**Background**

We run foundries and machining plants, and we maintain our own machines. Castings are still deburred and moved between fixtures by hand. We need a floor-standing six-axis industrial robot arm that does both jobs. It comes with compressed-air valves, an air-operated tool changer and an air-driven deburring spindle. We will install 1,500 a year.

**Goals**

- Carry 20 kg at the tool flange, tool included, with its centre of mass up to 100 mm ahead of the flange and 100 mm to the side.
- Reach 1.65 m from the first axis to the wrist centre.
- Serve fixtures all round the robot, with no dead sector.
- Turn the first three axes at 150°/s or more, and the three wrist axes at 300°/s or more, all three at once.
- Return to a taught point within 0.05 mm, from whichever side it approaches.
- If the control fails, an overrun must end on a replaceable part and not break a main one.
- Motors, connectors and any battery must be exchangeable while the robot stays bolted down.

**Constraints**

- The foot fits a plot of 750 × 600 mm, without mating plugs.
- Total mass, with valves and tool, is at most 320 kg, for our floor plates and hoists.
- The floor plates have three M16 threads, 120° apart on a 500 mm circle.
- The tool flange follows ISO 9409-1-50-4-M6.
- Our control cabinet stands apart. It has six 400 V servo drives, reads the axes' positions over RS-485, and supplies 24 V for brakes, electronics and valves, which it switches over IO-Link. All lines arrive at the back of the foot.
- Air is supplied at 7.5 bar.
- The robot works in abrasive metal dust and is washed down: IP67.

---

**What the load asks of each axis**

The worst static case is the arm stretched level. The wrist centre is then 700 + √(795² + 115²) = 1,503 mm from axis 2, and the load's centre is 185 mm further on, or 210 mm with its side offset turned outwards, which adds 5 N m to axes 2 and 3. The link masses below are estimates.

| Axis | Needed | Rated / peak |
|---|---|---|
| 1 | acceleration only: about 150 kg m² | 980 / 2,450 N m |
| 2 | load 331 + links and valves about 680 = 1,010 N m | 1,225 / 3,060 |
| 3 | load 194 + links about 120 = 315 N m | 412 / 1,030 |
| 4 | 196 N × 0.21 m = 41 N m | 60 / 120 |
| 5 | 196 N × 0.185 m + 19.6 / 1.5 = 49 N m | 48 / 80 |
| 6 | 196 N × 0.1 m = 20 N m | 30 / 50 |

The 0.21 m is √(185² + 100²) mm. Axis 5 also holds the reaction of axis 6's 1.5:1 bevel pair, which adds to the load when its offset lies to one side and relieves it on the other. Axis 1 accelerates at 2,450 / 150 = 16 rad/s², so it reaches 150°/s in about 0.16 s.

**1. One lower beam, with the elbow motor at the elbow**

A parallel bar would let motor 3 sit at the shoulder. The motor weighs 5.5 kg, so this saves 5.5 × 9.81 × 0.7 = 38 N m of about 1,010 at axis 2. It adds a rod and two joints, and it limits how far the forearm folds back. The bar loses. A spring balancer isn't needed either, since axis 2 holds the load within its rating.

**2. Cables up the middle of axis 1**

With a motor on the axis, the harness would have to wind round the 320 mm skirt, and a full turn takes about 1 m of loose cable. So motor 1 stands 120 mm behind the axis. Its 24-tooth pinion drives a 96-tooth wheel on a hollow reducer, 143:1 in all. The harness rises through a tube of 57 mm bore and takes the turn as twist over 0.46 m, 390° a metre. The motor cables lose their jackets there and run as loose, fine-stranded cores.

**3. A full turn, and still a stop**

A fixed block would leave a dead sector. Instead, a 38 mm peg under the frame swings a dog against one of two polyurethane buffers, at 183° each way. At peak torque the peg meets 2,450 / 0.181 = 13.5 kN along its path, or 20 kN square to the slanted dog. That force acts some 93 mm below the socket's mouth: 20,000 × 93 / 5,300 = 350 MPa. The peg is heat-treated 42CrMo4, which yields at 750 MPa. In a crash at speed it should bend first, at about 43 kN, and be replaced; whether the base's buffer lugs bear that must still be worked out. Axes 2, 3 and 5 meet buffers 2° beyond their ranges.

**4. Iron below the elbow, aluminium above**

The base is cast iron. The frame and the lower arm are ductile iron, for the blows on their stop block and buffer lugs. An aluminium beam of the same section would bend about 2.4 times as much (170 against 70 GPa). The lower arm is a hollow box with 8 mm walls. Twelve M10 screws on a 138 mm circle hold it to reducer 2 by friction: 12 × 50 kN × 0.15 × 0.069 m = 6.2 kN m, twice the peak.

Arm housing, nose, forearm and wrist fork are A356. In iron they would weigh 2.7 times as much, all of it on axis 2. The forearm is a 92 mm tube with walls of about 8 mm. The load bends it about 0.17 mm: 196 × 698³ / (3 × 70,000 × 1.88 × 10⁶).

**5. Wrist motors behind, shafts through the forearm**

Motors 5 and 6, of 400 W and 1.5 kg each, would add about 24 N m to axis 3 if they sat at the wrist, and 60 mm square bodies to a wrist that must reach into fixtures. They sit in the arm housing instead. Motor 4 turns the forearm through two spur stages, 52.5:1. Motors 5 and 6 drive two concentric shafts.

Plain 2:1 bevel gears in the wrist would leave 40 N m in the outer shaft at the peak of axis 5. Offset hypoid pinions give 47/6 there, so the shaft carries about 10 N m before losses. Axis 6 has a 35/6 hypoid set and a 24/16 bevel pair. The totals are 54.8:1 and 46.3:1.

The price is coupling: rolling axis 4 turns both shafts, and tilting axis 5 turns the flange. With all three at 300°/s in the worst directions, motor 6 runs at ((75 + 50) × 5.83 + 50) × 5.29 = 4,120 rpm, below its 5,000.

**6. Dust and water outside, oil inside**

Each of the six axes has a lip or face seal, and motor pilots and reducer cases have O-rings. The forearm's front collar covers the nose's seal with a 1.5 mm gap, so a jet can't strike the lip directly. Lip seals run on hardened steel, and the two face seals on the lower arm's milled iron hubs; none runs on aluminium. Gear room and wrist keep separate oil baths, since both forearm shafts are sealed at both ends.

**7. Service while bolted down**

Connector plate, measurement board, battery and brake buttons come out of the back as one unit. A bow of harness in the base drum pays out to allow it. Motor 1 lifts off upwards, and motors 2 and 3 draw out sideways with their input gears. The wrist motors leave to the rear, behind one cover.

**Bought parts**

Servo motors with brake and resolver, three cycloidal reducers with their main bearings, rolling bearings, seals, the lapped bevel pair, glands, valves, tool changer and spindle.

**Making, at 1,500 a year**

- Main links: sand castings. The volume pays for patterns and core boxes, and cores form the closed oil rooms. Drafts are 1.5° and machined faces carry 3 mm of stock in most places.
- Gears: turned, hobbed and case-hardened, with ground seats. The crown wheels' teeth are milled. Flanks stay as hardened, so each mesh has backlash for the distortion.
- Shafts: turned, with ground seats. Seal tracks are hardened.
- Flat covers and brackets: laser-cut sheet, bent where needed.
- Flat gaskets: die-cut rubber, 1 mm thick.

**Assembly**

1. Fit dog and buffers to the base. Join cable tube, reducer 1, peg and frame, and bolt the base on from below.
2. Add motor 1, reducer 2, motor 2 and the lower arm with its buffers.
3. Build arm housing, reducer 3 and motor 3 as a unit, and bolt it to the lower arm.
4. Build nose, forearm and shafts on a bench, and screw them to the housing. Add the wrist motors.
5. Build the wrist, set its shims, and slide it onto the forearm's two dowels.
6. Mount the valve block and air pipe, lay the harness, close the covers, fill with oil and calibrate. Fit the tool and its conduit last.

**Check against the brief**

| Target | Verdict |
|---|---|
| 20 kg, with its offsets | met statically on axes 1 to 4 and 6; narrowly missed on axis 5, which needs 49 N m in its worst position and is rated at 48. Counting the load alone, it holds 20 kg with up to 89 mm of side offset. Its motor gives 1.3 × 54.8 × 0.74 = 53 N m, so the gearing behind it must be strengthened to bear all 53; whether that also covers the drag of the seals and the wrist's own weight is to be tested. These figures are for a load fixed straight to the flange: adapter and tool changer take up 113 mm, so a load on them sits further out and must be lighter |
| Reach 1.65 m | met, 1,653 mm |
| No dead sector | met, ±180° |
| Speeds | met: 175°/s on axes 1 to 3, with motor 2 nearest its limit at 175 × 145 / 6 = 4,230 of 4,500 rpm; 360, 360 and 500°/s singly at the wrist, and 300 together. Lifting the level arm at 150°/s takes 1,010 × 2.62 / 0.8 = 3.3 kW from a 2.5 kW motor for a moment; to be tested |
| 0.05 mm from any side | missed: the axis 4 wheel's 0.125 mm of backlash alone moves the flange 0.125 × 85 / 72.5 = 0.15 mm with the wrist bent. Approach from one side is to be tested. For any side, gearing without backlash on axes 4 to 6 wouldn't be enough: on axis 1 the spur pair moves the flange 0.2 / (96 × 35.75) × 1,738 = 0.10 mm at full reach, and the reducer, with the lost motion of up to an arcminute usual for its kind, another 0.00029 × 1,738 = 0.5 mm. So the program must end every move with the same short approach, wherever the arm comes from. Does that suit the buyer's work? |
| Overrun | to be tested on axes 1, 2, 3 and 5: at peak torque a buffer of axis 2 takes up to 3,060 / 0.112 = 27 kN, or 27 MPa, and a crash at speed loads any buffer more: axis 1 alone brings some 150 × 3.05² / 2 = 700 J. What buffers, lugs and stop block bear must be calculated before the test, and the weak ones enlarged; missed on axis 4, which has no end stop and would pull its conduit; axis 6 has no stop either, but nothing winds up on it. Axis 4 must get a replaceable end stop that acts before the conduit pulls, and its range must shrink from ±400° to less than ±180° to make room for it |
| Exchange while bolted down | met for connectors, battery and motor 1. Motors 2 and 3 take their brakes out with them, and the arm would fall: it must hang in a hoist before either is unscrewed. The tool comes off before a wrist motor does |
| Foot in 750 × 600 mm | met, 668 × 526 mm |
| 320 kg | met by estimate, 284 kg; to be weighed |
| Floor plate and tool flange | met: three 18 mm holes, 120° apart on a 500 mm circle; four M6 on 50 mm, with a 31.5 mm pilot and a 6 mm dowel hole |
| Cabinet | met: a board in the base reads the six motors' resolvers and reports over RS-485, and the drives' lines, 24 V and IO-Link plug in at the back too. The motors' thermistors aren't wired, so the drives guard the windings by current alone; can the buyer's drives do that? |
| Air at 7.5 bar | flow and pressure drop to be tested. The valves bear 8 bar, but the spindle is made for 6: unless the lines lose the rest, it needs a regulator, which the model lacks |
| IP67 | to be tested, once the outward lip seals, now type A, are changed to type AS with a dust lip |
| 1,500 a year | processes suit it; not costed |

I haven't yet put the axis 4 stop, the stronger axis 5 gearing or the dust lips into the model that follows. All three hold up its release, and so do the crash sums and the buyer's answers on the approach and the drives.

design.py (build123d, millimetres) builds the pieces and their assembly, and ends with product, the parts list, where each made piece names the folder of its shop programs. Its other words: bodies: what moves as one, the first standing still; joins: how the copies of a body hold; joints: a tree, each at 0 in the pose drawn; stops: copies that meet at the end of a range; couples: gears, screws, belts and cables; followers: pushed along until they touch; order: each copy with the way it comes from, and how far; show: about six seconds of the product at work; stands: false if it is held, hung or bolted down; mounted: what a wall, door or bench holds; pushed: stays until it is moved on; yearly: how many are made in a year; spec: the ratings, loads, sizes and flows of such a product; drives: what moves each axis; tools: tool points with their payload; harnesses: wires and cables with their ends, holds and runs, cut to length; tolerances: datums, sizes and fits that matter, by piece. Part 1 of 5:

FILE: design.py
"""Six-axis industrial robot, 20 kg at 1.65 m, with valve gear, tool changer and spindle.

The links are drawn with x forward, y to the robot's left and z up; FLOOR turns them into the product's frame.
"""

import math
from collections import namedtuple
from functools import cache

from build123d import *


# ---- Axes
SHOULDER_X, SHOULDER_Z = 150, 445  # axis 2, from axis 1 and the floor
ARM_LENGTH = 700  # axis 2 to axis 3
ELBOW_RISE = 115  # axis 3 to axis 4
FOREARM_LENGTH = 795  # axis 3 to axis 5
FLANGE_X = 85  # axis 5 to the tool flange
TOOL_ROLL = 25
AXIS_2, AXIS_3, CENTRE = (SHOULDER_X, SHOULDER_Z), (0, -ELBOW_RISE), (0, 0)

# ---- Shop standards
DRAFT = 1.5
SLOPE = math.tan(math.radians(DRAFT))
STOCK = 3  # on machined faces of castings
LEAD_IN = 0.5  # chamfer of seats and turned edges
EDGE_BREAK = 0.3  # on the open cut edges of pieces that aren't tumbled; they are drawn square
SLIP = 0.02  # off a pilot or a keyed seat
PRESS = 0.04  # on a pressed shank
END_FLOAT = 0.4  # of a shaft with spur gears, between its two bearing seats
STRETCH = 0.015  # of a rubber ring on its seat
PITCH = {3: 0.5, 4: 0.7, 5: 0.8, 6: 1, 8: 1.25, 10: 1.5, 12: 1.75, 16: 2}
CAP_HEAD = {3: (5.5, 2.5), 4: (7, 3), 5: (8.5, 4), 6: (10, 5), 8: (13, 6), 10: (16, 8), 12: (18, 10)}  # ISO 4762: head, key
BUTTON_HEAD = {4: (7.6, 2.2, 2.5), 5: (9.5, 2.75, 3), 6: (10.5, 3.3, 4)}  # ISO 7380: head, height, key
Key = namedtuple("Key", "wide long sunk room")  # DIN 6885 A, and its depth in shaft and hub
KEY_4, LONG_KEY_4, KEY_5, LONG_KEY_5 = Key(4, 10, 2.5, 1.8), Key(4, 18, 2.5, 1.8), Key(5, 14, 3, 2.3), Key(5, 16, 3, 2.3)
COUNTER_KEY, TUBE_KEY = KEY_4._replace(long=28), KEY_4._replace(long=16)  # under 60 MPa on their flanks at the peaks of axes 4 and 5
KEY_FOR = {12: KEY_4, 17: KEY_5, 25: TUBE_KEY}  # by shaft; the 25 is a tube
CORD, GLAND_DEEP, GLAND_WIDE = 2, 1.6, 2.7  # O-rings are squeezed by a fifth
GASKET, GASKET_GAP = 1, 0.8  # and so are the flat gaskets
RING_LEAD, RING_LEAD_ANGLE = 1.4, 30  # the cone that squeezes an O-ring on its way in
SHIM = 0.5  # nominal; each shim is chosen at assembly
PILOT_PLAY = 0.08  # off a pilot of 100 or more
Circlip = namedtuple("Circlip", "groove thick lug back hole wide gap")
CIRCLIPS = {12: Circlip(11.5, 1, 3.3, 1.8, 1.7, 3.4, 3.3), 25: Circlip(23.9, 1.2, 4.4, 3, 2, 4, 4.2)}  # DIN 471
PLUG_D, PLUG_L, PLUG_COLLAR = 10, 8, 14  # DIN 908 M10 x 1
DOWEL_D, DOWEL_L = 6, 12
DOWEL_ZONE, DOWEL_PLAY = 0.03, 0.04  # a pair of dowels: the zone in which each hole lies, and the play in the piece that slips over them
CLAMP_SPAN, CLAMP_GAP, CLAMP_WIDE, CLAMP_SHEET = 64, 32, 20, 2  # saddle round the harness
LINER_BORE, LINER_LIP, LINER_NIP = 25, 2, 0.5  # its rubber liner is narrower than the ten cables can pack, and higher than the saddle
BRACKET_SHEET = 5
SHELF_HEEL, TIE_HEEL, TIE_SPAN, TIE_HEIGHT = 20, 28, 22, 38
MARK_W = 4  # an axis stands at zero when its two notches are in line
CableGland = namedtuple("CableGland", "bundle mouth outside skirt")
TUBE_GLAND, ENTRY_GLAND, GLAND_L, GLAND_GRIP, GLAND_LUG, GLAND_SPAN = CableGland(34, 57, 76, 20), CableGland(20, 36, 44, 0), 30, 16, 10, 56

# ---- Bearings and seals: bore, outside, width
B_61820, B_6805, B_6001, B_71902, B_71904 = (100, 125, 13), (25, 37, 7), (12, 28, 8), (15, 28, 7), (20, 37, 9)
B_3201, B_30203, B_32005 = (12, 32, 15.9), (17, 40, 13.25), (25, 47, 15)
HK_1210, HK_2012, AXK_4060 = (12, 16, 10), (20, 26, 12), (40, 60, 5)
HK_1210_SEAT, HK_2012_SEAT = 15.98, 25.96  # an ISO 3245 drawn cup takes its size and its hold from its bore: 16 N6 in steel, 26 R7 in aluminium
THRUST_WASHER, PINION_WASHER, END_WASHER = (12, 26, 1), (9, 28, 3), (5.5, 18, 2)
FOREARM_SHIM, FORK_SHIM, COVER_SHIM, BEVEL_SHIM = (100, 110, SHIM), (20, 40, SHIM), (37, 47, SHIM), (17, 24, SHIM)
DISC_SPRING, DISC_FREE, DISC_FITTED = (20.4, 40, 1.5), 2.65, 2.05  # DIN 2093 B 40: 2 kN as fitted
TUBE_SEAL, NOSE_SEAL, SHAFT_SEAL, INNER_SEAL = (65, 85, 10), (110, 130, 12), (25, 35, 7), (12, 16, 3)
TILT_SEAL, COVER_SIDE_SEAL, FLANGE_SEAL = (90, 110, 6), (90, 115, 6), (25, 37, 7)

# ---- Gears: module, teeth, backlash cut off each tooth, profile shift, helix angle
# The flanks stay as hardened, so each mesh has room for the quench: its centres may close by 0.27 on axis 1, 0.17 on axis 4 and 0.13 in the wrist
Gear = namedtuple("Gear", "module teeth backlash shift helix", defaults=[0, 0])
MESH_SET = 0.2  # over a wrist motor's pilot: the motor is set at its wheel's tightest place before its screws are tightened
PINION_1, WHEEL_1 = Gear(2, 24, 0.08), Gear(2, 96, 0.12)
PINION_4, COUNTER_WHEEL = Gear(1, 14, 0.03, 0.3), Gear(1, 76, 0.05, -0.3)
COUNTER_PINION, WHEEL_4 = Gear(1.25, 12, 0.04, 0.4), Gear(1.25, 116, 0.085, -0.4)
PINION_5, WHEEL_5 = Gear(1, 14, 0.03, 0.3), Gear(1, 98, 0.05, -0.3)
PINION_6, WHEEL_6 = Gear(1, 14, 0.03, 0.3), Gear(1, 74, 0.05, -0.3)
WRIST_GEAR = Gear(1.5, 28, 0.05)
Hypoid = namedtuple("Hypoid", "pinion teeth inner outer heel toe")  # the crown wheel's teeth and their radii; the ends of the pinion's teeth, from axis 5
HYPOID_5, HYPOID_6 = Hypoid(Gear(2, 6, 0.04, 0, 40), 47, 47, 57, -56, -43), Hypoid(Gear(2, 6, 0.04, 0, -40), 35, 36, 44, -43, -31.5)
BEVEL_PINION, BEVEL_WHEEL, BEVEL_FACE = Gear(2.5, 16, 0.01), Gear(2.5, 24, 0.01), 12  # bought as a lapped pair

# ---- Servo motors: square, length, pilot, bolt circle, bolt, flange, shaft, shaft length
Motor = namedtuple("Motor", "square length pilot circle bolt flange shaft reach")
MOTOR_L, MOTOR_M, MOTOR_S = Motor(126, 250, 110, 145, 8, 14, 22, 50), Motor(100, 185, 95, 115, 8, 11, 19, 45), Motor(60, 120, 50, 70, 5, 7, 14, 12)
MOTOR_KEY, MOTOR_KEY_ROOM, END_THREAD = 6, 2.8, 19
MOTOR_PILOT_L, PILOT_GLAND = 5.5, 2.8  # the middle of an O-ring's groove, from the flange
SHANK_D, SHANK_L, SHANK_FLAT = 9, 18, 3.5  # a small pinion's shank; it is chilled and pressed into its motor's shaft, which spares the bearings

# ---- Cycloidal reducers, measured from the output face: carrier, body, flange and where it lies, length, spigot, bore, bolt circles
Reducer = namedtuple("Reducer", "carrier body flange flange_from flange_to length spigot bore case_circle case_count case_bolt out_circle out_angles out_bolt ratio")
REDUCER_1 = Reducer(176, 200, 250, 22, 46, 70, 110, 68, 226, 10, 12, 150, [20 + 40 * k for k in range(9)], 12, 35.75)
REDUCER_2 = Reducer(158, 164, 200, 3, 66, 84, 90, 36, 182, 16, 8, 138, [a + b for a in (30, 150, 270) for b in (-24, -8, 8, 24)], 10, 145)
REDUCER_3 = Reducer(114, 122, 156, 3, 21, 63, 56, 31, 140, 12, 6, 96, [a + b for a in (90, 210, 330) for b in (-22, 0, 22)], 10, 125)
SPIGOT_L = 4

# ---- Base
DRUM_R, DRUM_Z, DECK_R, DECK_Z = 215, 90, 187, 120
NECK_R, NECK_Z, NECK_UNDER = 104, 184, 158
BASE_WALL = 13
RIB_W, RIB_Z, RIB_STEP = 24, 133, 22.5
FOOT_R, FOOT_W, FOOT_H, FOOT_HOLE_R, FOOT_HOLE = 276, 124, 35, 250, 18
GUSSET_IN, GUSSET_TOE, RECESS_X, SECOND_HOLE_X = 42, 244, 152, 220
BOX_BACK, BOX_HALF_BACK, BOX_HALF_FRONT, BOX_EAVE = -350, 194, 180, -392
BOX_SIDE = [(-420, 178), (-420, 158), (BOX_BACK - STOCK, 156), (BOX_BACK - STOCK, 12), (-296, 12), (-294, -STOCK), (-172, -STOCK), (-171, 34), (-142, 92), (-141, 116), (-126, 117), (-127, 129), (-148, 130), (-184, 201)]
PANEL_W, PANEL_H, PANEL_Z, PANEL_SHEET, PANEL_OPENING = 320, 132, 84, 4, (280, 98, 10)  # connector plate
PANEL_PITCH, PANEL_ROW = 60, 58  # its screws stand close enough to squeeze the gasket between them
PANEL_SCREWS = [(PANEL_PITCH * (k - 2.5), PANEL_Z + z) for k in range(6) for z in (-PANEL_ROW, PANEL_ROW)] + [(PANEL_PITCH * k, PANEL_Z) for k in (-2.5, 2.5)]
FLOOR_PLATE_Z, FLOOR_PLATE_R = 3, 203
FLOOR_PLATE_TAIL = (-240, 100, 300)  # middle, length and width of its part under the box
FLOOR_SCREW_R, FLOOR_SCREW_STEP = 194, 18  # the screws that squeeze its gasket, round the drum
TAIL_SCREW_X, TAIL_PITCH_X, TAIL_PITCH_Y = -281, 48, 52  # and round the tail
FLOOR_RECESS, FLOOR_OPENING_R, FLOOR_OPENING_TAIL = 8, 185, (-272, -100, -120, 120, 15)
DOG_AT, DOG_Z, DOG_R, DOG_L, DOG_SWING = (-130, 0), 138, 14, 70, 50  # the peg swings a dog aside, which stops axis 1 at 183 degrees each way
DOG_PIVOT, DOG_H, DOG_PLAY, DOG_THREAD, DOG_STRIKE = 16, 40, 0.2, 18, 40  # ISO 7379 16 x 40; how far from it peg and buffer meet the dog
DOG_BUFFER_D, DOG_BUFFER_L, DOG_BUFFER_Z = 25, 54, 124
TUBE_SEAL_Z = 164  # the seal goes in from below, in sight, once the frame stands on its pilot
DRAIN_AT, DRAIN_Z = (10, 48), 171  # from the lowest point of the oil room of axis 1

# ---- Frame
SKIRT_R, SKIRT_Z, FRAME_DECK, TUBE_BOSS_Z, GEAR_ROOM_Z = 160, 190, 297, 310, 281
MOTOR_1_X, MOTOR_1_Z = -120, 335
WHEEL_1_Z, WHEEL_1_W, WHEEL_1_PILOT, WHEEL_1_CIRCLE = 262, 14, 78, 94
SHOULDER_R, MOTOR_2_Y, SHOULDER_LEFT = 109, 22, 33
CHIN_X, CHIN_Z = 247, 287
PEG_X, PEG_D, PEG_END = 181, 38, 156
PEG_MOUTH, PEG_TOP, PEG_GROOVE, PEG_SCREW_X, PEG_SCREW_Z = 252, 304, 30, 217, 297  # its socket, and the screw that keeps it there
CABLE_TUBE_D, CABLE_TUBE_SEAT, CABLE_TUBE_BORE, CABLE_TUBE_END, CABLE_TUBE_TOP = 62, 63, 57, 160, 570
TUBE_CONE = (61, 8)  # tip and length of the lead-in for its seal, DIN 3760
SHELF_Y, SHELF_AT, SHELF_SPAN, SHELF_CLAMP = -158, (45, 242), 16, 30  # the harness shelf on the skirt

# ---- Lower arm, from axis 2
HUB_Y, ARM_INNER, ARM_CREASE, ARM_OUTER, ARM_WALL = -133, -118, -183, -209, 8
LOW_HUB_R, LOW_GROOVE_R, LOW_BOSS_R = 92, 83, 58
TOP_HUB_R, TOP_GROOVE_R, TOP_BOSS_R = 75, 64, 36
HUB_SEAT_Y = -156  # under the hub screws
ARM_ROWS = [(22, 89, 54), (130, 93, 54), (300, 90, 52), (450, 80, 47), (580, 70, 43), (678, 72, 38)]  # z, half width, half width of the outer face
ARM_BOSSES = [(x, z) for x in (-58, 58) for z in (215, 415)]
ARM_BOSS_Y = -221
ARM_SLOT_Z, ARM_SLOT_L, ARM_SLOT_W = 335, 310, 46
ARM_CLAMP_Z, ARM_SPARE_THREAD = (142, 546), (30, 477)
GUARD_Z, GUARD_L, GUARD_W = 315, 100, 72
ARM_PLATE_X, ARM_PLATE_Y, ARM_PLATE_Z, ARM_PLATE = 91, -152, 275, (58, 58, 5)
LEDGE_X, STOP_Z = 80, 575  # the ledge on the beam's front
LEDGE_BACKING = (55, -155, 32)  # how far the wall behind its milled notch reaches into the beam, in x and y, and its height
ELBOW_BUFFER, ELBOW_BUFFER_Y, ELBOW_LEVER, ELBOW_STOP = (28, 36, 30), -113, 105, 77  # the housing's lower prong lies flat on it at that angle
PRONG_RISE, ELBOW_RECESS = 37, 144  # that prong's face above axis 3, and the radius of the room that it swings in
REAR_STOP, REAR_STOP_Z = (-100, ELBOW_BUFFER_Y), 558  # the seat of a second such buffer, which the upper prong meets at -182 degrees
BUFFER, BUFFER_GRIP, BUFFER_Y = (28, 40, 20), 4, -102  # of axis 2
LUG_Y, LUG_FRONT, LUG_REAR = -86, (40, 136), (-72, 112)  # the lug that carries them, and the middles of their seats
BUFFER_ANGLES, BLOCK_Y = (157, -97), -113  # there they meet the block on the frame

# ---- Arm housing and nose, from the point of axis 4 above axis 3
HOUSE_BACK, HOUSE_FRONT, HOUSE_RIGHT, HOUSE_LEFT, HOUSE_FLOOR, HOUSE_TOP = -100, 142, -90, 118, -58, 102
HOUSE_CHAMFER, HOUSE_WALL, BELLY_R = 25, 8, 87
ELBOW_R, MOTOR_3_Y = 78, 15
MOTOR_WALL, GEAR_WALL = 80, 92  # the two faces of the wall that carries motors 4 to 6
SHAFT_ROOM_D, INNER_SHAFT_ROOM = 23, 2  # spot faces keep the castings clear of the shafts' ends
COUNTER_AT, MOTOR_4_AT, MOTOR_5_AT = (64, 48), (64, 3), (0, 56)
MOTOR_6_ANGLE = 192
HOUSE_PADS = [(-58, 68), (-58, -8), (104, 66)]
NOSE_SCREWS = [(-69, 78), (97, 82), (-79, -46), (102, -40), (14, 92)]
NOSE_DOWELS = [(-81, 32), (109, 8)]
COVER_SCREWS = [(-70, 82), (98, 82), (-78, -46), (106, -46)]
ENTRY_AT, ENTRY_Z = (-74, 68), -57  # the harness comes in through a gland under the floor
NOSE_FLANGE, NOSE_ROOM, NOSE_END, NOSE_R, NOSE_SEAT = 176, 166, 302, 80, 156
REAR_BEARING_X, FRONT_BEARING_X = 170, 275
HANGER_X, HANGER_Z, HANGER_SPAN, HANGER_DROP, HANGER_TAIL, HANGER_CLAMP = 226, -92, 84, 72, 115, 50
PAD_Z, PAD_SCREWS = 109, [(45, 30), (45, 78), (87, 30), (87, 78)]
PAD_BOSS_R, PAD_BOSS_Z = 9, 84  # bosses in the gear room keep the two front threads from the oil

# ---- Forearm and the shafts in it
TUBE_R, TUBE_BORE, WRIST_JOINT, WRIST_RECESS = 46, 70, 640, 6
WRIST_W, WRIST_H, WRIST_CORNER = 140, 112, 24
WRIST_SCREWS = [(y, z) for y in (-54, 54) for z in (-44, 44)]
WRIST_DOWELS, WRIST_DOWEL_L, WRIST_DOWEL_IN = [(-36, 40), (30, -47)], 28, 12  # reamed in one set-up with the bearing seats; they lead the gears into mesh
WRIST_SCREW_SEAT, SLEEVE_SEAT, ARM_PAD_X = 622, 102, 355
WHEEL_4_X, WHEEL_4_W, WHEEL_4_CIRCLE = 144, 18, 86
WHEEL_6_X, WHEEL_5_X, COUNTER_WHEEL_X, WHEEL_W = 96, 110, 96, 10

# ---- Wrist, from the crossing of axes 4, 5 and 6
FORK_BACK = WRIST_JOINT - FOREARM_LENGTH
FORK_R, FORK_GAP, FORK_SIDE, FORK_FLOOR, FORK_BOSS_R, FORK_BOSS_Y = 63, 20, 62, -64, 38, -84
PINION_Y = 39
PINION_DROP = math.sqrt((WRIST_GEAR.module * WRIST_GEAR.teeth) ** 2 - PINION_Y**2)
PINIONS_AT = [(PINION_Y, -PINION_DROP), (-PINION_Y, -PINION_DROP)]
GEAR_5_X, GEAR_6_X, WRIST_GEAR_W, FORK_ROOM_X = -152, -136, 12, -119
PINION_TIP, PINION_NECK, PINION_NECK_L = 18.6, 10.6, 14
NECK_LAND, NECK_FLARE = 3, 20  # behind the teeth the neck flares in one ground arc to the needle track: 135 MPa of bending at the peak of axis 5
CROWN_TIP, CROWN_FLANK, CROWN_ROOT, CROWN_FILLET = 6.2, 8.9, 9.8, 1  # from the pinion's axis
CROWN_WEB, CROWN_BACK = 53, 58  # of the axis 5 wheel
TILT_BAND, TILT_SEAL_Y, TILT_END, TILT_ROOM, TILT_NOSE, TILT_CIRCLE = 21, 23, CROWN_WEB - SHIM, 64, 50, 74
TILT_SLEEVE_BORE, TILT_SLEEVE_END, TILT_SLEEVE_CONE = 85, 29, (89, 0.9)  # the rings that the two tilt seals run on, and the tip and length of their lead-in
INNER_TAPER_Y, OUTER_TAPER_Y, COVER_TAPER_Y = -35, -62.5, 59  # the backs of their cones
THRUST_Y = -50.5
RETAINER_SHEET, RETAINER_SPAN, RETAINER_TURNS = 4, 43, (40, 140)
RING_PROUD = 0.3  # a pinion bearing stands out of its seat, 0.18 at its narrowest, so that the retainer clamps the outer ring
SHAFT_BEARING_X = 33  # both bearings of the flange shaft begin this far from axis 5
FLANGE_NUT, FLANGE_NUT_PITCH, FLANGE_RELIEF = (15, 25, 5), 1, 13.5  # DIN 981 KM 2, and the undercut behind its thread
BEVEL_FRONT, BEVEL_BACK, BEVEL_WHEEL_BORE = -12, -28, 17
WRIST_COVER_TOP, WRIST_COVER_CIRCLE, LOBE_R, LOBE_Y = 80, 128, 6.5, 45
FLANGE_D, FLANGE_T, FLANGE_BORE, FLANGE_CIRCLE = 63, 12, 31.5, 50  # ISO 9409-1-50-4-M6
WRIST_HOLDER = (-136, 75, 4)
FORK_DAMPER, DAMPER_PEG, FORK_DAMPERS = (22, 30, 10), 8, [("+Z", 36, (-74, 0)), ("-Z", -24, (-91, 0))]  # axis 5 meets them at 122 degrees each way

# ---- Valve gear on the elbow, and the tool
MANIFOLD_X, MANIFOLD_Y, MANIFOLD = 185, 49, (152, 90, 40)
MANIFOLD_Z = PAD_Z + BRACKET_SHEET
MANIFOLD_SCREWS = [(66, -36), (66, 10), (-69, -36), (-69, 36)]
VALVES_X, VALVES = -12, (96, 78, 44)
VALVE_SCREWS = [(28, -26), (28, 26)]
PIPE_CLAMP, PIPE_CLAMP_SPAN, PIPE_CLAMP_Z = (37, 30, 13.5), 20, -135  # one half
PIPE_X = HANGER_X + BRACKET_SHEET + PIPE_CLAMP[2]
PORT_X, PORT_Y, PORT_Z, PORT_D = PIPE_X - MANIFOLD_X, 30, 18, 12
Holder = namedtuple("Holder", "bore high grip")
HOLDER, LOW_HOLDER, GUIDE, HOLDER_FOOT, HOLDER_SPAN = Holder(27, 54, 8), Holder(27, 42, 13), Holder(38, 54, 15), (36, 60), 48
TOP_HOLDER, SIDE_HOLDER = (6, 64), (186, 143, -4)
PIPE_D, PIPE_WALL, PIPE_BEND = 10, 1.5, 22
ADAPTER_D, ADAPTER_T, CHANGER_D, CHANGER_L, TOOL_SIDE_L, CHANGER_CIRCLE = 90, 24, 94, 62, 27, 66
RED_PLATE, RED_PLATE_SHIFT = (196, 50, 22), 6
RED_SCREWS = [(x, y) for x in (-22, 22) for y in (-14, 14)]
SPINDLE_SCREWS = [(x, y) for x in (-76, 88) for y in (-12, 12)]
CHUCK_X, CHUCK_Z = -92, 21
AIR_MOTOR_Z, AIR_MOTOR_TOP, AIR_MOTOR_GRIP, AIR_MOTOR_SCREWS = 34, 84, 46, [(68, 0), (204, 0)]


# ======== Places

WAYS = {"+X": ((1, 0, 0), (0, 1, 0)), "-X": ((-1, 0, 0), (0, 1, 0)), "+Y": ((0, 1, 0), (1, 0, 0)),
        "-Y": ((0, -1, 0), (1, 0, 0)), "+Z": ((0, 0, 1), (1, 0, 0)), "-Z": ((0, 0, -1), (1, 0, 0))}  # normal, own x


def point(way, level, spot=CENTRE):
    """The point at level on the way's axis; spot gives the two other coordinates."""
    xyz = list(spot)
    xyz.insert("XYZ".index(way[1]), level)
    return tuple(xyz)


def on(way, level, spot=CENTRE, turn=0):
    """A place whose z points that way."""
    return Plane(point(way, level, spot), x_dir=WAYS[way][1], z_dir=WAYS[way][0]).location * Rot(0, 0, turn)


def polar(radius, angle, centre=CENTRE):
    return centre[0] + radius * math.cos(math.radians(angle)), centre[1] + radius * math.sin(math.radians(angle))


def ring(diameter, count, start=0, centre=CENTRE):
    return [polar(diameter / 2, start + 360 * k / count, centre) for k in range(count)]


def pair(span, centre=CENTRE, angle=0):
    return ring(span, 2, angle, centre)


def motor_bolts(motor, centre=CENTRE):
    return ring(motor.circle, 4, 45, centre)


def case_bolts(reducer, centre=CENTRE):
    return ring(reducer.case_circle, reducer.case_count, 180 / reducer.case_count, centre)


def output_bolts(reducer, centre=CENTRE, hand=1):
    return [polar(reducer.out_circle / 2, hand * a, centre) for a in reducer.out_angles]


MOTOR_6_AT = polar((PINION_6.teeth + WHEEL_6.teeth) * WHEEL_6.module / 2, MOTOR_6_ANGLE)
WRIST_MOTORS = [MOTOR_4_AT, MOTOR_5_AT, MOTOR_6_AT]


# ======== Machined features: the tool comes from `way`, and the feature goes `depth` in from `level`; `swing` turns it about y at its mouth

Cut = namedtuple("Cut", "kind name way level spots size depth cored pitch swing", defaults=[0, 0, 0])


def mouth_of(cut, spot):
    return Pos(point(cut.way, cut.level, spot)) * Rot(0, cut.swing, 0) * on(cut.way, 0)


def faced(name, way, level, spots, size, stock=STOCK, cored=0):
    """A face at level. size: a diameter, or (length, width, corner radius); cored: the diameter that is already open."""
    return Cut("face", name, way, level + (stock if way[0] == "+" else -stock), spots, size, stock, cored)


def pocket(name, way, level, spots, size, depth, cored=0):
    return Cut("pocket", name, way, level, spots, size, depth, cored)


def seat(name, way, level, spots, d, depth, cored=0):
    """An H7 bore with a lead-in."""
    return Cut("seat", name, way, level, spots, d, depth, cored)


def ring_groove(name, way, level, outside, bore, depth):
    return Cut("ring", name, way, level, [CENTRE], outside, depth, bore)


def zero_notch(way, level, spot, size, depth):
    return pocket("zero notch", way, level, [spot], (*size, MARK_W / 2 - 0.1), depth)


def drilled(name, way, level, spots, d, depth):
    return Cut("drill", name, way, level, spots, d, depth)


def sunk(name, way, level, spots, d, depth):
    """A counterbore or spot face."""
    return Cut("sink", name, way, level, spots, d, depth)


def reamed(name, way, level, spots, d=DOWEL_D, depth=DOWEL_L / 2 + 1):
    return Cut("ream", name, way, level, spots, d, depth)


def tapped(name, way, level, spots, d, depth, pitch=0):
    return Cut("tap", name, way, level, spots, d, depth, 0, pitch or PITCH[d])


def oil_port(way, level, spot, wall, stock=5):
    return faced("oil plug seat", way, level, [spot], PLUG_COLLAR + 4, stock)._replace(kind="sink"), tapped("oil plug", way, level, [spot], PLUG_D, wall, 1)


def first_drill(cut):
    """Diameter and depth of the drilled hole under a thread or a reamed hole."""
    if cut.kind == "tap":
        return round(cut.size - cut.pitch + 0.01, 1), cut.depth + 3 * cut.pitch
    return (round(cut.size - 0.2, 1), cut.depth + 1) if cut.kind == "ream" else (cut.size, cut.depth)


def drill_point(d):
    return d / 2 * math.tan(math.radians(20))


@cache
def cutter(cut):
    """The room that a feature takes, with its mouth on z = 0."""
    over = 0.5 * (cut.kind == "face")
    if isinstance(cut.size, tuple):
        with BuildPart() as room:
            with BuildSketch(level(over)):
                RectangleRounded(*cut.size)
            extrude(amount=-cut.depth - over)
        return room.part
    if cut.kind == "ring":
        return Pos(0, 0, -cut.depth) * washer(cut.cored, cut.size, cut.depth)
    r = cut.size / 2
    if cut.kind == "cone":
        return revolved([(0, 0), (r + cut.depth * math.tan(math.radians(RING_LEAD_ANGLE)), 0), (r, -cut.depth), (0, -cut.depth)])
    wall = [(r + LEAD_IN, 0), (r, -LEAD_IN), (r, -cut.depth)] if cut.kind == "seat" else [(r, over), (r, -cut.depth)]
    if cut.kind not in ("drill", "tap", "ream"):
        return revolved([(0, over), *wall, (0, -cut.depth)])
    d, depth = first_drill(cut)
    below = [(d / 2, -cut.depth), (d / 2, -depth)] if depth > cut.depth else []
    return revolved([(0, 0), *wall, *below, (0, -depth - drill_point(d))])


def machine(cuts):
    """Takes the features off the part that is being built."""
    for kinds in (("face",), ("pocket", "seat", "ring"), ("sink", "cone"), ("drill", "tap", "ream")):
        rooms = [mouth_of(cut, spot) * cutter(cut._replace(spots=None)) for cut in cuts if cut.kind in kinds for spot in cut.spots]
        if rooms:
            add(rooms, mode=Mode.SUBTRACT)


# ======== Shapes

def outline(corners):
    """A face through corners (x, y) or (x, y, radius)."""
    points = [c[:2] for c in corners]
    if sum(a[0] * b[1] - b[0] * a[1] for a, b in zip(points, points[1:] + points[:1])) < 0:
        points.reverse()
    with BuildSketch() as sketch:
        Polygon(*points, align=None)
        for x, y, radius in (c for c in corners if len(c) == 3):
            fillet(sketch.vertices().sort_by_distance((x, y, 0))[0], radius)
    return sketch.face()


def oblong(x0, x1, y0, y1, radius=0):
    return outline([(x, y, radius) if radius else (x, y) for x, y in ((x0, y0), (x1, y0), (x1, y1), (x0, y1))])


def disc(radius, centre=CENTRE):
    return Pos(*centre) * Face(Wire.make_circle(radius))


def side(y):
    """The plane at y, with sketch coordinates x and z."""
    return Plane.XZ.offset(-y)


def across(x):
    """The plane at x, with sketch coordinates y and z."""
    return Plane.YZ.offset(x)


def level(z):
    return Plane.XY.offset(z)


def revolved(profile):
    """A solid about z from corners (radius, z) or (radius, z, fillet)."""
    with BuildPart() as solid:
        revolve(Plane.XZ * outline(profile), Axis.Z)
    return solid.part


def drafted(face, ahead, behind=0, draft=DRAFT):
    """A prism that narrows from the face both ways: ahead along its normal, and behind."""
    with BuildPart() as solid:
        for start, amount in ((face, ahead), (-face, behind)):
            if amount:
                extrude(start, amount, taper=draft)
    return solid.part


def lofted(faces, ruled=True):
    with BuildPart() as solid:
        loft(faces, ruled=ruled)
    return solid.part


def lying(edges, axis, where, within=0.01):
    """The edges that lie in the plane at `where` on an axis ("X", "Y" or "Z")."""
    return [e for e in edges if all(abs(getattr(e @ t, axis) - where) < within for t in (0, 0.3, 0.5, 1))]


# A turned piece: outside and inside as (first z, (diameter, to z), ...)
Turned = namedtuple("Turned", "outside inside", defaults=[()])


def lands(steps):
    """The steps as (diameter, from z, to z)."""
    ends = [steps[0], *(z for _, z in steps[1:])] if steps else []
    return [(d, a, b) for (d, b), a in zip(steps[1:], ends)]


def contour(steps, metal):
    """Corners (radius, z) along the steps, with a chamfer on each open edge but those of circlip grooves. metal: -1 for an outside, 1 for a bore."""
    row, corners = lands(steps), []
    for k, (d, a, b) in enumerate(row):
        for z, inward, near in ((a, 1, row[k - 1] if k else None), (b, -1, row[k + 1] if k + 1 < len(row) else None)):
            broken = d and b - a > 1.2 and (near is None or (near[0] - d) * metal / 2 > 1.5 * LEAD_IN)
            corners += [(d / 2 + metal * LEAD_IN, z), (d / 2, z + inward * LEAD_IN)][::inward] if broken else [(d / 2, z)]
    return corners


def turned(shape):
    first, last = shape.outside[0], shape.outside[-1][1]
    bore = contour(shape.inside or (first, (0, last)), 1)
    return revolved(contour(shape.outside, -1) + bore[::-1])


def groove(shaft, start):
    """The step of a circlip groove that begins at start."""
    return CIRCLIPS[shaft].groove, start + groove_width(shaft)


def groove_width(shaft):
    return CIRCLIPS[shaft].thick + 0.1


def key_seat(shaft, z, over=0, key=None):
    key = key or KEY_FOR[shaft]
    return pocket("keyway", "+X", shaft / 2 + over, [(0, z)], (key.wide, key.long + 0.2, key.wide / 2 - 0.05), key.sunk + over)


def keyway_sizes(bore):
    return (MOTOR_KEY, MOTOR_KEY_ROOM) if bore == MOTOR_L.shaft else (KEY_FOR[round(bore)].wide, KEY_FOR[round(bore)].room)


def cut_keyway(bore):
    """Broaches a keyway toward +x through the part that is being built."""
    width, room = keyway_sizes(bore)
    extrude(oblong(0, bore / 2 + room, -width / 2, width / 2), FOREARM_LENGTH, both=True, mode=Mode.SUBTRACT)


# A strip bent about y: its middle line as corners (x, z, inner radius), its thickness
Strip = namedtuple("Strip", "path thick")


def folded(strip, y0, y1):
    points, sides = [Vector(*p[:2]) for p in strip.path], {1: [], -1: []}
    ways = [(b - a).normalized() for a, b in zip(points, points[1:])]
    for k, p in enumerate(points):
        before, after = ways[max(k - 1, 0)], ways[min(k, len(ways) - 1)]
        mitre = Vector(-before.Y - after.Y, before.X + after.X) / (1 + before.dot(after))
        for hand, corners in sides.items():
            q, inner = p + mitre * hand * strip.thick / 2, before.cross(after).Z * hand > 0
            corners.append((q.X, q.Y, *(r if inner else r + strip.thick for r in strip.path[k][2:])))
    with BuildPart() as sheet:
        extrude(side(y1) * outline(sides[1] + sides[-1][::-1]), y1 - y0)
    return sheet.part


# ======== Teeth

PRESSURE = math.radians(20)


def pitch_radius(gear):
    return gear.module * gear.teeth / 2 / math.cos(math.radians(gear.helix))


def tip(gear):
    return 2 * (pitch_radius(gear) + gear.module * (1 + gear.shift))


def pressure_angle(gear):
    """In the plane across the axis."""
    return math.atan(math.tan(PRESSURE) / math.cos(math.radians(gear.helix)))


def base_radius(gear):
    return pitch_radius(gear) * math.cos(pressure_angle(gear))


def twist(gear):
    """Degrees a millimetre along the axis."""
    return math.degrees(math.tan(math.radians(gear.helix)) / pitch_radius(gear))


def half_tooth(gear, radius, play=1):
    """Half the angle of an involute tooth at a radius, in degrees; play: -1 for the room that its mate leaves it."""
    thick = gear.module * (math.pi / 2 + 2 * gear.shift * math.tan(PRESSURE)) - play * gear.backlash
    lean, roll = pressure_angle(gear), math.acos(min(base_radius(gear) / radius, 1))
    return math.degrees(thick / (gear.module * gear.teeth) + math.tan(lean) - lean - math.tan(roll) + roll)


def flank_points(gear):
    """Half a tooth gap about +x: the edge of its floor, and the points of the flank's one arc, or two on a small pinion."""
    root, top = tip(gear) / 2 - 2.25 * gear.module, tip(gear) / 2 + 0.05
    foot = max(base_radius(gear), root + 0.2 * gear.module)
    radii = [foot + part * (top - foot) for part in ((0, 0.1, 0.3, 0.6, 1) if gear.teeth < 30 else (0, 0.4, 1))]
    flank = [polar(r, 180 / gear.teeth - half_tooth(gear, r)) for r in radii]
    return (root, flank[0][1] - 0.15 * gear.module), flank


def tooth_gap(gear):
    """One gap between two teeth, about +x, open past the tips."""
    floor, flank = flank_points(gear)
    with BuildSketch() as gap:
        with BuildLine():
            Polyline((floor[0], 0), floor, flank[0])
            for k in range(0, len(flank) - 1, 2):
                ThreePointArc(*flank[k:k + 3])
            Line(flank[-1], (tip(gear) / 2 + gear.module, 0))
            mirror(about=Plane.XZ)
        make_face()
    return gap.face()


def cut_teeth(gear, z0, z1):
    """Hobs the part that is being built; at z0 a tooth stands on +x."""
    if gear.helix:
        section, length = Rot(0, 0, -twist(gear)) * (level(z0 - 1) * tooth_gap(gear)), z1 - z0 + 2
        gap = Solid.extrude_linear_with_rotation(section, (0, 0, z0 - 1), (0, 0, length), twist(gear) * length)
    else:
        gap = Solid.extrude(level(z0) * tooth_gap(gear), (0, 0, z1 - z0))
    add([Rot(0, 0, 360 * (k + 0.5) / gear.teeth) * gap for k in range(gear.teeth)], mode=Mode.SUBTRACT)


def meshed(gear, at, mate, mate_at=CENTRE, mate_turn=0):
    """The turn at which a gear's teeth stand in the gaps of its mate."""
    line = math.degrees(math.atan2(at[1] - mate_at[1], at[0] - mate_at[0]))
    return (line + 180 + 180 / gear.teeth - (mate_turn - line) * mate.teeth / gear.teeth) % (360 / gear.teeth)


def hypoid_ratio(gears):
    return gears.teeth / gears.pinion.teeth


def swept_angle(gears, radius, depth, flank):
    """How far round a crown wheel a tooth of its pinion sweeps as the two roll, at a radius and a depth from the pinion's axis; flank: 1 or -1."""
    reach, angles = math.sqrt((PINION_TIP / 2) ** 2 - depth**2), []
    for aside in (reach * k / 40 for k in range(-40, 41)):
        place = math.asin((PINION_DROP + aside) / radius)
        lead = abs(twist(gears.pinion)) * (radius * math.cos(place) + gears.heel)
        turn = math.degrees(math.atan2(aside, depth)) - lead - flank * half_tooth(gears.pinion, math.hypot(aside, depth), -1)
        angles.append(math.degrees(place) - turn / hypoid_ratio(gears))
    return flank * max(flank * angle for angle in angles)


def crown_section(gears, radius):
    """A gap's plane at a radius, and in it each flank's corners at tip and root. The teeth look toward +z, and the pinion lies along -x."""
    hand = -math.copysign(1, gears.pinion.helix)
    middle = sum(swept_angle(gears, radius, CROWN_FLANK, flank) for flank in (1, -1)) / 2

    def half_width(depth, flank, width=0):
        for _ in range(3):
            width = radius * math.tan(math.radians(flank * (swept_angle(gears, math.hypot(radius, width), depth, flank) - middle)))
        return width

    flanks = []
    for flank in (1, -1):
        top, waist, foot = (half_width(depth, flank) for depth in (CROWN_TIP, (CROWN_TIP + CROWN_FLANK) / 2, CROWN_FLANK))
        belly, lean = max(waist - (top + foot) / 2, 0), (foot - top) / (CROWN_FLANK - CROWN_TIP)
        flanks.append([(hand * flank * (top + belly + lean * (depth - CROWN_TIP)), -PINION_Y - depth) for depth in (CROWN_TIP - 0.1, CROWN_ROOT)])
    return Rot(0, 0, -hand * middle) * across(-radius).location, flanks


def crown_stations(gears):
    return [gears.inner - 0.5 + (gears.outer - gears.inner + 1) * k / 4 for k in range(5)]


def cut_crown_teeth(gears):
    """Cuts the spiral teeth that roll on the offset pinion. A hypoid pair with a cylindrical pinion, which a hob can cut"""
    sections = []
    for radius in crown_stations(gears):
        place, ((tip_a, root_a), (tip_b, root_b)) = crown_section(gears, radius)
        sections.append(place * outline([tip_a, (*root_a, CROWN_FILLET), (*root_b, CROWN_FILLET), tip_b]))
    gap = lofted(sections, ruled=False)
    add([Rot(0, 0, 360 * k / gears.teeth) * gap for k in range(gears.teeth)], mode=Mode.SUBTRACT)


# ======== Base: cast with the floor as parting

FEET = (0, 120, 240)
TAIL_SCREWS = [(TAIL_SCREW_X, TAIL_PITCH_Y * (k - 2.5)) for k in range(6)] + [(TAIL_SCREW_X + TAIL_PITCH_X * row, TAIL_PITCH_Y * k) for row in (1, 2) for k in (-2.5, 2.5)]
FLOOR_PLATE_SCREWS = [polar(FLOOR_SCREW_R, FLOOR_SCREW_STEP * (k + 0.5)) for k in range(-8, 8)] + TAIL_SCREWS
DOG_BUFFERS = [polar(DOG_R + DOG_BUFFER_D / 2, 180 + hand * (DOG_SWING + 90), polar(DOG_STRIKE, 180 + hand * DOG_SWING, DOG_AT)) for hand in (1, -1)]
BASE_PLUG = ("+Y", NECK_R - 3, (DRAIN_AT[0], DRAIN_Z))


@cache
def base_foot():
    with BuildPart() as gusset:
        add(drafted(level(FOOT_H - 3) * oblong(145, 260, GUSSET_IN - 1, GUSSET_IN + 17), DECK_Z))
        extrude(side(0) * outline([(140, 0), (GUSSET_TOE + 24, 0), (177, DECK_Z + 3, 6), (140, DECK_Z + 3)]), 80, both=True, mode=Mode.INTERSECT)
    with BuildPart() as foot:
        with BuildSketch(level(-STOCK)):
            add(oblong(140, 290, -FOOT_W / 2, FOOT_W / 2))
            add(Rot(0, 0, 180) * disc(FOOT_R), mode=Mode.INTERSECT)
            fillet([v for v in vertices() if v.X > 200], 5)
        extrude(amount=FOOT_H + STOCK, taper=DRAFT)
        add([gusset.part, gusset.part.mirror(Plane.XZ)])
    return foot.part


def base_box():
    """The connector box, with its sloping roof and the eave over the plugs."""
    with BuildPart() as box:
        with BuildSketch(level(-STOCK - 1)):
            with BuildLine():
                eave = ThreePointArc((BOX_EAVE + 24, BOX_HALF_BACK), (BOX_EAVE - 4, 0), (BOX_EAVE + 24, -BOX_HALF_BACK))
                Polyline(eave @ 1, (-110, -BOX_HALF_FRONT), (-110, BOX_HALF_FRONT), eave @ 0)
            make_face()
        extrude(amount=220, taper=DRAFT)
        extrude(side(0) * outline(BOX_SIDE), 200, both=True, mode=Mode.INTERSECT)
        chamfer([e for e in box.edges() if abs(e.center().Y) > 150 and e.center().Z > 160 and e.length > 60], 13)
        add(revolved([(0, DECK_Z + 1), (204, DECK_Z + 1), (209, 215), (0, 215)]), mode=Mode.SUBTRACT)  # the peg's way round
    return box.part


def deck_boss(spot, top):
    """Its radius is the dog's at the dog's underside."""
    return Pos(*spot) * revolved([(0, DECK_Z - 2), *((DOG_R + (DOG_Z - z) * SLOPE, z) for z in (DECK_Z - 2, top)), (0, top)])


def buffer_lugs():
    """Each stands behind a buffer of axis 1, and leads the blow into deck and neck"""
    place = Pos(*DOG_BUFFERS[0]) * Rot(0, 0, DOG_SWING - 90)
    with BuildPart() as lug:
        add(place * drafted(level(DECK_Z - 2) * outline([(-5, 36), (-5, 4), (3, -5), (3, -17, 3), (32, -26, 8), (46, 30), (10, 50)]), DOG_Z + DOG_H - DECK_Z + 2))
        add(place * drafted(level(DECK_Z - 2) * disc(DOG_BUFFER_D / 2 + 7), DOG_Z - DECK_Z - 1))
    return [lug.part, lug.part.mirror(Plane.XZ)]


@cache
def base_skin():
    with BuildPart() as rib:
        add(drafted(level(DECK_Z - 3) * oblong(90, DECK_R - 1.5, -RIB_W / 2 - 1, RIB_W / 2 + 1, 4), RIB_Z - DECK_Z + 3, draft=4))
        fillet(lying(rib.edges(), "Z", RIB_Z), 1.5)
    with BuildPart() as base:
        add(revolved([(0, -STOCK), (DRUM_R, -STOCK), (DRUM_R - 3, DRUM_Z, 6), (DECK_R, DECK_Z, 2), (NECK_R + 2, DECK_Z, 5), (NECK_R, NECK_Z + STOCK), (0, NECK_Z + STOCK)]))
        add([Rot(0, 0, hand * k * RIB_STEP) * rib.part for hand in (1, -1) for k in range(1, 7)])
        add(base_box())
        add([deck_boss(DOG_AT, DOG_Z + STOCK), *buffer_lugs()])
        add([Rot(0, 0, a) * base_foot() for a in FEET])
        add(drafted(level(RIB_Z + 5) * oblong(RECESS_X - 3, 300, -GUSSET_IN - 3, GUSSET_IN + 3, 10), 0, RIB_Z + 5 - FOOT_H), mode=Mode.SUBTRACT)
        add(Pos(RECESS_X - 4, 0) * revolved([(0, FOOT_H - 1), (21, FOOT_H - 1), (17, DECK_Z - 1, 4), (0, DECK_Z - 1)]))
    return base.part


@cache
def base_room():
    """Drum, neck and box are one room, open to the floor, the back and the top"""
    inner, roof, below = DRUM_R - BASE_WALL, DECK_Z - BASE_WALL, -STOCK - 2
    with BuildPart() as box:
        extrude(side(0) * outline([(BOX_BACK + 17, 25, 4), (-186, 25, 6), (-158, 104, 6), (-194, 187, 6), (BOX_BACK + 17, 174, 6)]), 165, both=True)
        add(revolved([(120, roof - 2), (215, roof - 2, 8), (221, 215), (120, 215)]), mode=Mode.SUBTRACT)
    with BuildPart() as room:
        add(revolved([(0, below), (FLOOR_OPENING_R, below), (FLOOR_OPENING_R, 20), (inner, 32), (inner - 3, DRUM_Z - 5, 6), (DECK_R - 6, roof, 6), (88, roof, 16),
                      (88, NECK_UNDER - STOCK, 3), (36, NECK_UNDER - STOCK), (36, NECK_Z + STOCK + 2), (0, NECK_Z + STOCK + 2)]))
        extrude(level(below) * oblong(RECESS_X - 16, 300, -GUSSET_IN - 16, GUSSET_IN + 16, 18), DECK_Z + 10, mode=Mode.SUBTRACT)
        extrude(level(below) * oblong(*FLOOR_OPENING_TAIL), roof - 5 - below)
        add(box.part)
        with BuildSketch(across(BOX_BACK - STOCK - 2)):
            with Locations((0, PANEL_Z)):
                RectangleRounded(*PANEL_OPENING)
        extrude(amount=26)
    return room.part

BASE_CUTS = [
    faced("floor face", "-Z", 0, [CENTRE], 2 * DRUM_R + 6, cored=260),
    faced("feet", "-Z", 0, [polar(FOOT_HOLE_R - 18, a) for a in FEET], FOOT_W + 26),
    faced("floor face of the box", "-Z", 0, [(-226, 0)], (148, 2 * BOX_HALF_BACK + 4, 11)),
    pocket("bottom plate recess", "-Z", 0, [CENTRE], 2 * FLOOR_PLATE_R + 2, FLOOR_RECESS, 260),
    pocket("bottom plate recess, tail", "-Z", 0, [(FLOOR_PLATE_TAIL[0] + 35, 0)], (FLOOR_PLATE_TAIL[1] + 72, FLOOR_PLATE_TAIL[2] + 2, 11), FLOOR_RECESS),
    pocket("lever notches", "-Z", 0, [(FOOT_R, 0), (268, -42), (268, 42), (225, -66), (225, 66), (-262, -186), (-262, 186), (-220, -183), (-220, 183)], (22, 22, 7), 6),
    tapped("bottom plate screws", "-Z", FLOOR_RECESS, FLOOR_PLATE_SCREWS, 6, 10),
    sunk("reducer screw seats", "-Z", NECK_UNDER - STOCK - 1, output_bolts(REDUCER_1), 22, STOCK + 1),
    pocket("way for the seal", "-Z", NECK_UNDER - STOCK - 1, [CENTRE], TUBE_SEAL[1] + 2, TUBE_SEAL_Z - NECK_UNDER + STOCK - 1, 72),
    seat("seal seat", "-Z", TUBE_SEAL_Z - 2, [CENTRE], TUBE_SEAL[1], TUBE_SEAL[2] + 2, 72),
    faced("reducer face", "+Z", NECK_Z, [CENTRE], 2 * NECK_R + 10, cored=72),
    seat("reducer pilot", "+Z", NECK_Z, [CENTRE], REDUCER_1.spigot, SPIGOT_L + 1, 72),
    drilled("reducer screws", "+Z", NECK_Z, output_bolts(REDUCER_1), 13.5, NECK_Z - NECK_UNDER + 1),
    faced("stop dog seat", "+Z", DOG_Z, [DOG_AT], 2 * DOG_R + 6),
    tapped("stop dog pivot", "+Z", DOG_Z, [DOG_AT], 12, DOG_THREAD + 3),
    sunk("buffer seats", "+Z", DOG_Z + DOG_H, DOG_BUFFERS, DOG_BUFFER_D, DOG_Z + DOG_H - DOG_BUFFER_Z),
    drilled("oil way", "+Z", NECK_Z - SPIGOT_L - 1, [DRAIN_AT], 6, NECK_Z - SPIGOT_L - 1 - DRAIN_Z),
    *oil_port(*BASE_PLUG, 12),
    drilled("oil way", *BASE_PLUG[:2], [BASE_PLUG[2]], 8, BASE_PLUG[1] - DRAIN_AT[1] + 2),
    drilled("floor bolts M16", "+Z", FOOT_H, [polar(FOOT_HOLE_R, a) for a in FEET] + [(SECOND_HOLE_X, 0)], FOOT_HOLE, FOOT_H - 4),
    sunk("locating sleeves", "-Z", 0, [polar(FOOT_HOLE_R, a) for a in FEET] + [(SECOND_HOLE_X, 0)], 22, 8),
    pocket("connector plate face", "-X", BOX_BACK - STOCK, [(0, PANEL_Z - 4)], (PANEL_W + 8, PANEL_H + 14, 11), STOCK),
    tapped("connector plate screws", "-X", BOX_BACK, PANEL_SCREWS, 6, 10),
    *[pocket("lifting slot", way, hand * 190, [(-318, 164)], (76, 9, 4.2), 12) for way, hand in (("-Y", -1), ("+Y", 1))],
]


def make_base():
    with BuildPart() as base:
        add(base_skin())
        add(base_room(), mode=Mode.SUBTRACT)
        machine(BASE_CUTS)
    return base.part


# ======== Frame: parted at y = 0

REDUCER_1_SEAT = NECK_Z + REDUCER_1.flange_to
SHOULDER_RIGHT = HUB_Y + REDUCER_2.flange_to
MOTOR_1_AT = (MOTOR_1_X, 0)
FRAME_PLUG = ("-X", -185, (0, 300))
SHOULDER_FILLER = ("+Y", MOTOR_2_Y, polar(81, 27, AXIS_2))  # it sets the oil level, and leaves air for the oil to swell into
SHOULDER_DRAIN = ("+Y", 48, (135, 306))  # at the floor of the sump in the chin


def chin_section(z, back, front, right, left, nose_right, nose_left, inset=0):
    """A level section of the post under the shoulder drum."""
    back, front, right, left = back + inset, front - inset, right + inset, left - inset
    knee = front - 22
    return level(z) * outline([(back - 2, 0), (back, right, 6), (knee - 55, right + 2, 20), (knee, nose_right + inset - 14, 4), (front - 1.5, nose_right + inset, 4), (front, 0),
                               (front - 1.5, nose_left - inset, 4), (knee - 55, left - 2, 20), (back, left, 6)])


CHIN_ROWS = [(240, 56, CHIN_X - 3, -92, 78, -50, 60), (CHIN_Z, 56, CHIN_X, -80, 64, -46, 50), (352, 56, CHIN_X + 4, -58, 32, -36, 30), (425, 56, CHIN_X + 8, -54, 31, -30, 29)]


def buffer_face(seat_, out, angle):
    """The inner and the outer edge of the face of a buffer of axis 2, with the arm at that angle."""
    edges = [(seat_[0] + out * BUFFER[2], seat_[1] + way * BUFFER[1] / 2) for way in (-1, 1)]
    return [polar(math.hypot(x, z), math.degrees(math.atan2(z, x)) - angle, AXIS_2) for x, z in edges]


def stop_block():
    """Under the reducer of axis 2."""
    front, rear = buffer_face(LUG_FRONT, 1, BUFFER_ANGLES[0]), buffer_face(LUG_REAR, -1, BUFFER_ANGLES[1])
    heel = tuple(inner + 0.85 * (outer - inner) for inner, outer in zip(*rear))  # clear of the cable tube
    return drafted(-(side(BLOCK_Y) * outline([(heel[0], 262), heel, rear[0], (82, 306), *front, (112, 262)])), -BLOCK_Y, draft=-DRAFT)


@cache
def frame_skin():
    with BuildPart() as post:
        add(lofted([chin_section(*row) for row in CHIN_ROWS]))
        add(drafted(side(0) * outline([(30, 244), (140, 244), (CHIN_X + 20, CHIN_Z + 6), (CHIN_X + 20, 440), (30, 440)]), 100, 100), mode=Mode.INTERSECT)
    with BuildPart() as pedestal:
        add(lofted([level(z) * outline([(back - 2, 0), (back, -68, 16), (-54, -68, 16), (-52, 0), (-54, 68, 16), (back, 68, 16)]) for z, back in ((226, -138), (252, -186), (MOTOR_1_Z + 6, -186))]))
        add(drafted(side(0) * oblong(-200, -40, 200, MOTOR_1_Z + STOCK + 1), 70, 70), mode=Mode.INTERSECT)
    with BuildPart() as frame:
        add(revolved([(0, SKIRT_Z - 20), (120, SKIRT_Z - 6), (SKIRT_R, SKIRT_Z - 2), (SKIRT_R, 203, 2), (SKIRT_R - 4, 207, 2), (SKIRT_R - 6, 266, 20), (122, 290, 30), (0, FRAME_DECK + 5)]))
        add(pedestal.part)
        add(post.part)
        right, left = SHOULDER_RIGHT - STOCK, SHOULDER_LEFT
        add(on("+Y", 0, AXIS_2, 90) * revolved([(0, right), (SHOULDER_R - 2, right), (SHOULDER_R, 0), (SHOULDER_R - 1, left, 5), (0, left)]))
        add(drafted(side(0) * outline([(96, 520), (108, 568, 4), (160, 568, 4), (164, 560), (176, 559, 3), (184, 520)]), 46, 22, 3))  # lifting lug
        add(stop_block())
        add(drafted(side(-110) * oblong(SHELF_AT[0] - 19, SHELF_AT[0] + 19, SHELF_AT[1] - 13, SHELF_AT[1] + 13, 6), STOCK - 110 - SHELF_Y, draft=3))
        add(revolved([(0, GEAR_ROOM_Z), (43, GEAR_ROOM_Z), (43, TUBE_BOSS_Z - 1), (0, TUBE_BOSS_Z + 1)]))
    return frame.part


@cache
def frame_rooms():
    """The gear room of axis 1 with the well of motor 1, and the oil room of axis 2"""
    with BuildPart() as lower:
        add(revolved([(0, SKIRT_Z - 21), (124, SKIRT_Z - 21), (124, REDUCER_1_SEAT - STOCK, 3), (97, REDUCER_1_SEAT - STOCK), (97, 259), (140, 259, 4), (112, GEAR_ROOM_Z, 20), (40, GEAR_ROOM_Z),
                      (38, GEAR_ROOM_Z - 2), (28, GEAR_ROOM_Z - 2), (28, TUBE_BOSS_Z + 6), (0, TUBE_BOSS_Z + 6)]))
        add(Pos(*MOTOR_1_AT) * revolved([(0, 247), (29, 247, 3), (29, 265), (52, 268, 5), (52, MOTOR_1_Z + 6), (0, MOTOR_1_Z + 6)]))
        extrude(side(0) * outline([(70, 263), (144, 263, 5), (148, 288, 5), (70, 288, 5)]), 52, both=True)
    with BuildPart() as upper:
        right = SHOULDER_RIGHT - STOCK
        add(on("+Y", 0, AXIS_2, 90) * revolved([(0, right), (79, right), (79, right + 31), (95, right + 36, 5), (95, -12, 5), (84, -4), (52, 0), (52, MOTOR_2_Y + STOCK), (86, MOTOR_2_Y + STOCK), (87, SHOULDER_LEFT), (0, SHOULDER_LEFT)]))
        add(lofted([level(z) * oblong(70, 224, a, b, 10) for z, a, b in ((300, -46, 36), (352, -37, 14), (385, -33, -6))]))
        add(Pos(PEG_X, 0) * revolved([(0, CHIN_Z), (34, CHIN_Z), (27, PEG_TOP + 10, 6), (0, PEG_TOP + 10)]), mode=Mode.SUBTRACT)
        extrude(across(PEG_X) * oblong(-13, 13, CHIN_Z, PEG_SCREW_Z + 13, 6), CHIN_X - PEG_X, mode=Mode.SUBTRACT)
    return lower.part, upper.part


FRAME_CUTS = [
    faced("skirt rim", "-Z", SKIRT_Z, [CENTRE], 2 * SKIRT_R + 12, 6, 248),
    pocket("room for the reducer's flange", "-Z", SKIRT_Z, [CENTRE], 254, REDUCER_1_SEAT - SKIRT_Z - STOCK, 240),
    pocket("reducer face", "-Z", REDUCER_1_SEAT - STOCK, [CENTRE], 254, STOCK, 194),
    seat("reducer pilot", "-Z", REDUCER_1_SEAT, [CENTRE], REDUCER_1.body, 30, 194),
    pocket("cable tube shoulder", "-Z", GEAR_ROOM_Z - 3, [CENTRE], 70, 3, 56),
    seat("cable tube seat", "-Z", GEAR_ROOM_Z, [CENTRE], CABLE_TUBE_SEAT, TUBE_BOSS_Z - GEAR_ROOM_Z + 2, 56),
    tapped("reducer screws", "-Z", REDUCER_1_SEAT, case_bolts(REDUCER_1), 12, 19),
    sunk("peg socket", "-Z", PEG_MOUTH - 4, [(PEG_X, 0)], PEG_D, PEG_TOP - PEG_MOUTH + 4),
    faced("motor 1 face", "+Z", MOTOR_1_Z, [MOTOR_1_AT], (164, 164, 32), STOCK + 1),
    seat("motor 1 pilot", "+Z", MOTOR_1_Z, [MOTOR_1_AT], MOTOR_L.pilot, 7, 104),
    tapped("motor 1 screws", "+Z", MOTOR_1_Z, motor_bolts(MOTOR_L, MOTOR_1_AT), 8, 14),
    faced("reducer 2 face", "-Y", SHOULDER_RIGHT, [AXIS_2], 2 * SHOULDER_R, cored=158),
    seat("reducer 2 pilot", "-Y", SHOULDER_RIGHT, [AXIS_2], REDUCER_2.body, 20, 158),
    tapped("reducer 2 screws", "-Y", SHOULDER_RIGHT, case_bolts(REDUCER_2, AXIS_2), 8, 18),
    faced("harness shelf pad", "-Y", SHELF_Y, [SHELF_AT], (46, 36, 11)),
    tapped("harness shelf screws", "-Y", SHELF_Y, pair(SHELF_SPAN, SHELF_AT), 6, 12),
    pocket("zero mark window", "-Y", -150, [(80, 218)], (22, 15, 3.2), 25),
    zero_notch("-Y", SHOULDER_RIGHT, (SHOULDER_X, SHOULDER_Z + SHOULDER_R), (MARK_W, 12), 4),
    faced("motor 2 face", "+Y", MOTOR_2_Y, [AXIS_2], 180, SHOULDER_LEFT - MOTOR_2_Y, 104),
    seat("motor 2 pilot", "+Y", MOTOR_2_Y, [AXIS_2], MOTOR_L.pilot, 7, 104),
    tapped("motor 2 screws", "+Y", MOTOR_2_Y, motor_bolts(MOTOR_L, AXIS_2), 8, 14),
    pocket("calibration window", "+X", CHIN_X + 5, [(0, 308)], (22, 32, 4.2), 16),
    sunk("peg screw's head", "+X", CHIN_X + 5, [(0, PEG_SCREW_Z)], 11, CHIN_X + 5 - PEG_SCREW_X),
    tapped("peg screw", "+X", PEG_SCREW_X, [(0, PEG_SCREW_Z)], 6, PEG_SCREW_X - PEG_X - PEG_D / 2 + 3),
    drilled("calibration pin hole", "+X", CHIN_X + 1, [(-36, CHIN_Z + 6)], 5, 10),
    tapped("oil filler", *SHOULDER_FILLER[:2], [SHOULDER_FILLER[2]], PLUG_D, 12, 1),
    drilled("oil way", *SHOULDER_FILLER[:2], [SHOULDER_FILLER[2]], 8, 28),
    *oil_port(*SHOULDER_DRAIN, 17, stock=12),
    *oil_port(*FRAME_PLUG, 16),
]


def make_frame():
    with BuildPart() as frame:
        add(frame_skin())
        add(frame_rooms(), mode=Mode.SUBTRACT)
        machine(FRAME_CUTS)
    return frame.part


# ======== Lower arm: parted at the hub faces

ELBOW = (0, ARM_LENGTH)
GUARD_SCREWS = [(x, GUARD_Z + z) for x, z in ((-30, 38), (30, -38))]
ARM_PLATE_SCREWS = [(ARM_PLATE_Y + y, ARM_PLATE_Z + 10) for y in (-18, 0, 18)]
ARM_CORE_HOLES = [(0, 215), (0, 480)]
ELBOW_LUG_Y = ELBOW_BUFFER_Y + ELBOW_BUFFER[0] / 2


def at_elbow_stop(along, behind):
    """A spot on the arm, from axis 3 along the prong's face as it meets its buffer, and behind the buffer's seat."""
    return polar(PRONG_RISE - ELBOW_BUFFER[2] - behind, 90 - ELBOW_STOP, polar(along, -ELBOW_STOP, ELBOW))


def arm_section(z, half, face, wall=0):
    inner, crease, outer, half, face = ARM_INNER - wall, ARM_CREASE + wall / 2, ARM_OUTER + wall, half - wall, face - wall / 3
    flank = [(half - 0.5, inner, 5), (half, HUB_Y), (half - 1.5, crease, 4), (face, outer, 10)]
    return level(z) * outline(flank + [(-x, *rest) for x, *rest in reversed(flank)])


def arm_hub(centre, hub, rim, boss, toward):
    """A hub and its boss."""
    body = revolved([(0, -STOCK), (hub - 0.3, -STOCK), (hub, 0), (hub - 1.2, rim, 3), (0, rim)])
    crown = revolved([(0, 10), (boss + 0.5, 10), (boss - 2, HUB_Y - ARM_OUTER, 4), (0, HUB_Y - ARM_OUTER)])
    return [on("-Y", HUB_Y, centre, toward) * shape for shape in (body, crown)]


def screw_scoop(z, length, width):
    """The lens-shaped well over the hub screws that lie under the beam."""
    def lens(grow):
        with BuildSketch() as sketch:
            with Locations((0, z)):
                Ellipse(length / 2 + grow, width / 2 + grow)
        return sketch.face()
    return lofted([side(HUB_SEAT_Y - 2) * lens(0), side(ARM_OUTER - 2) * lens(2)])
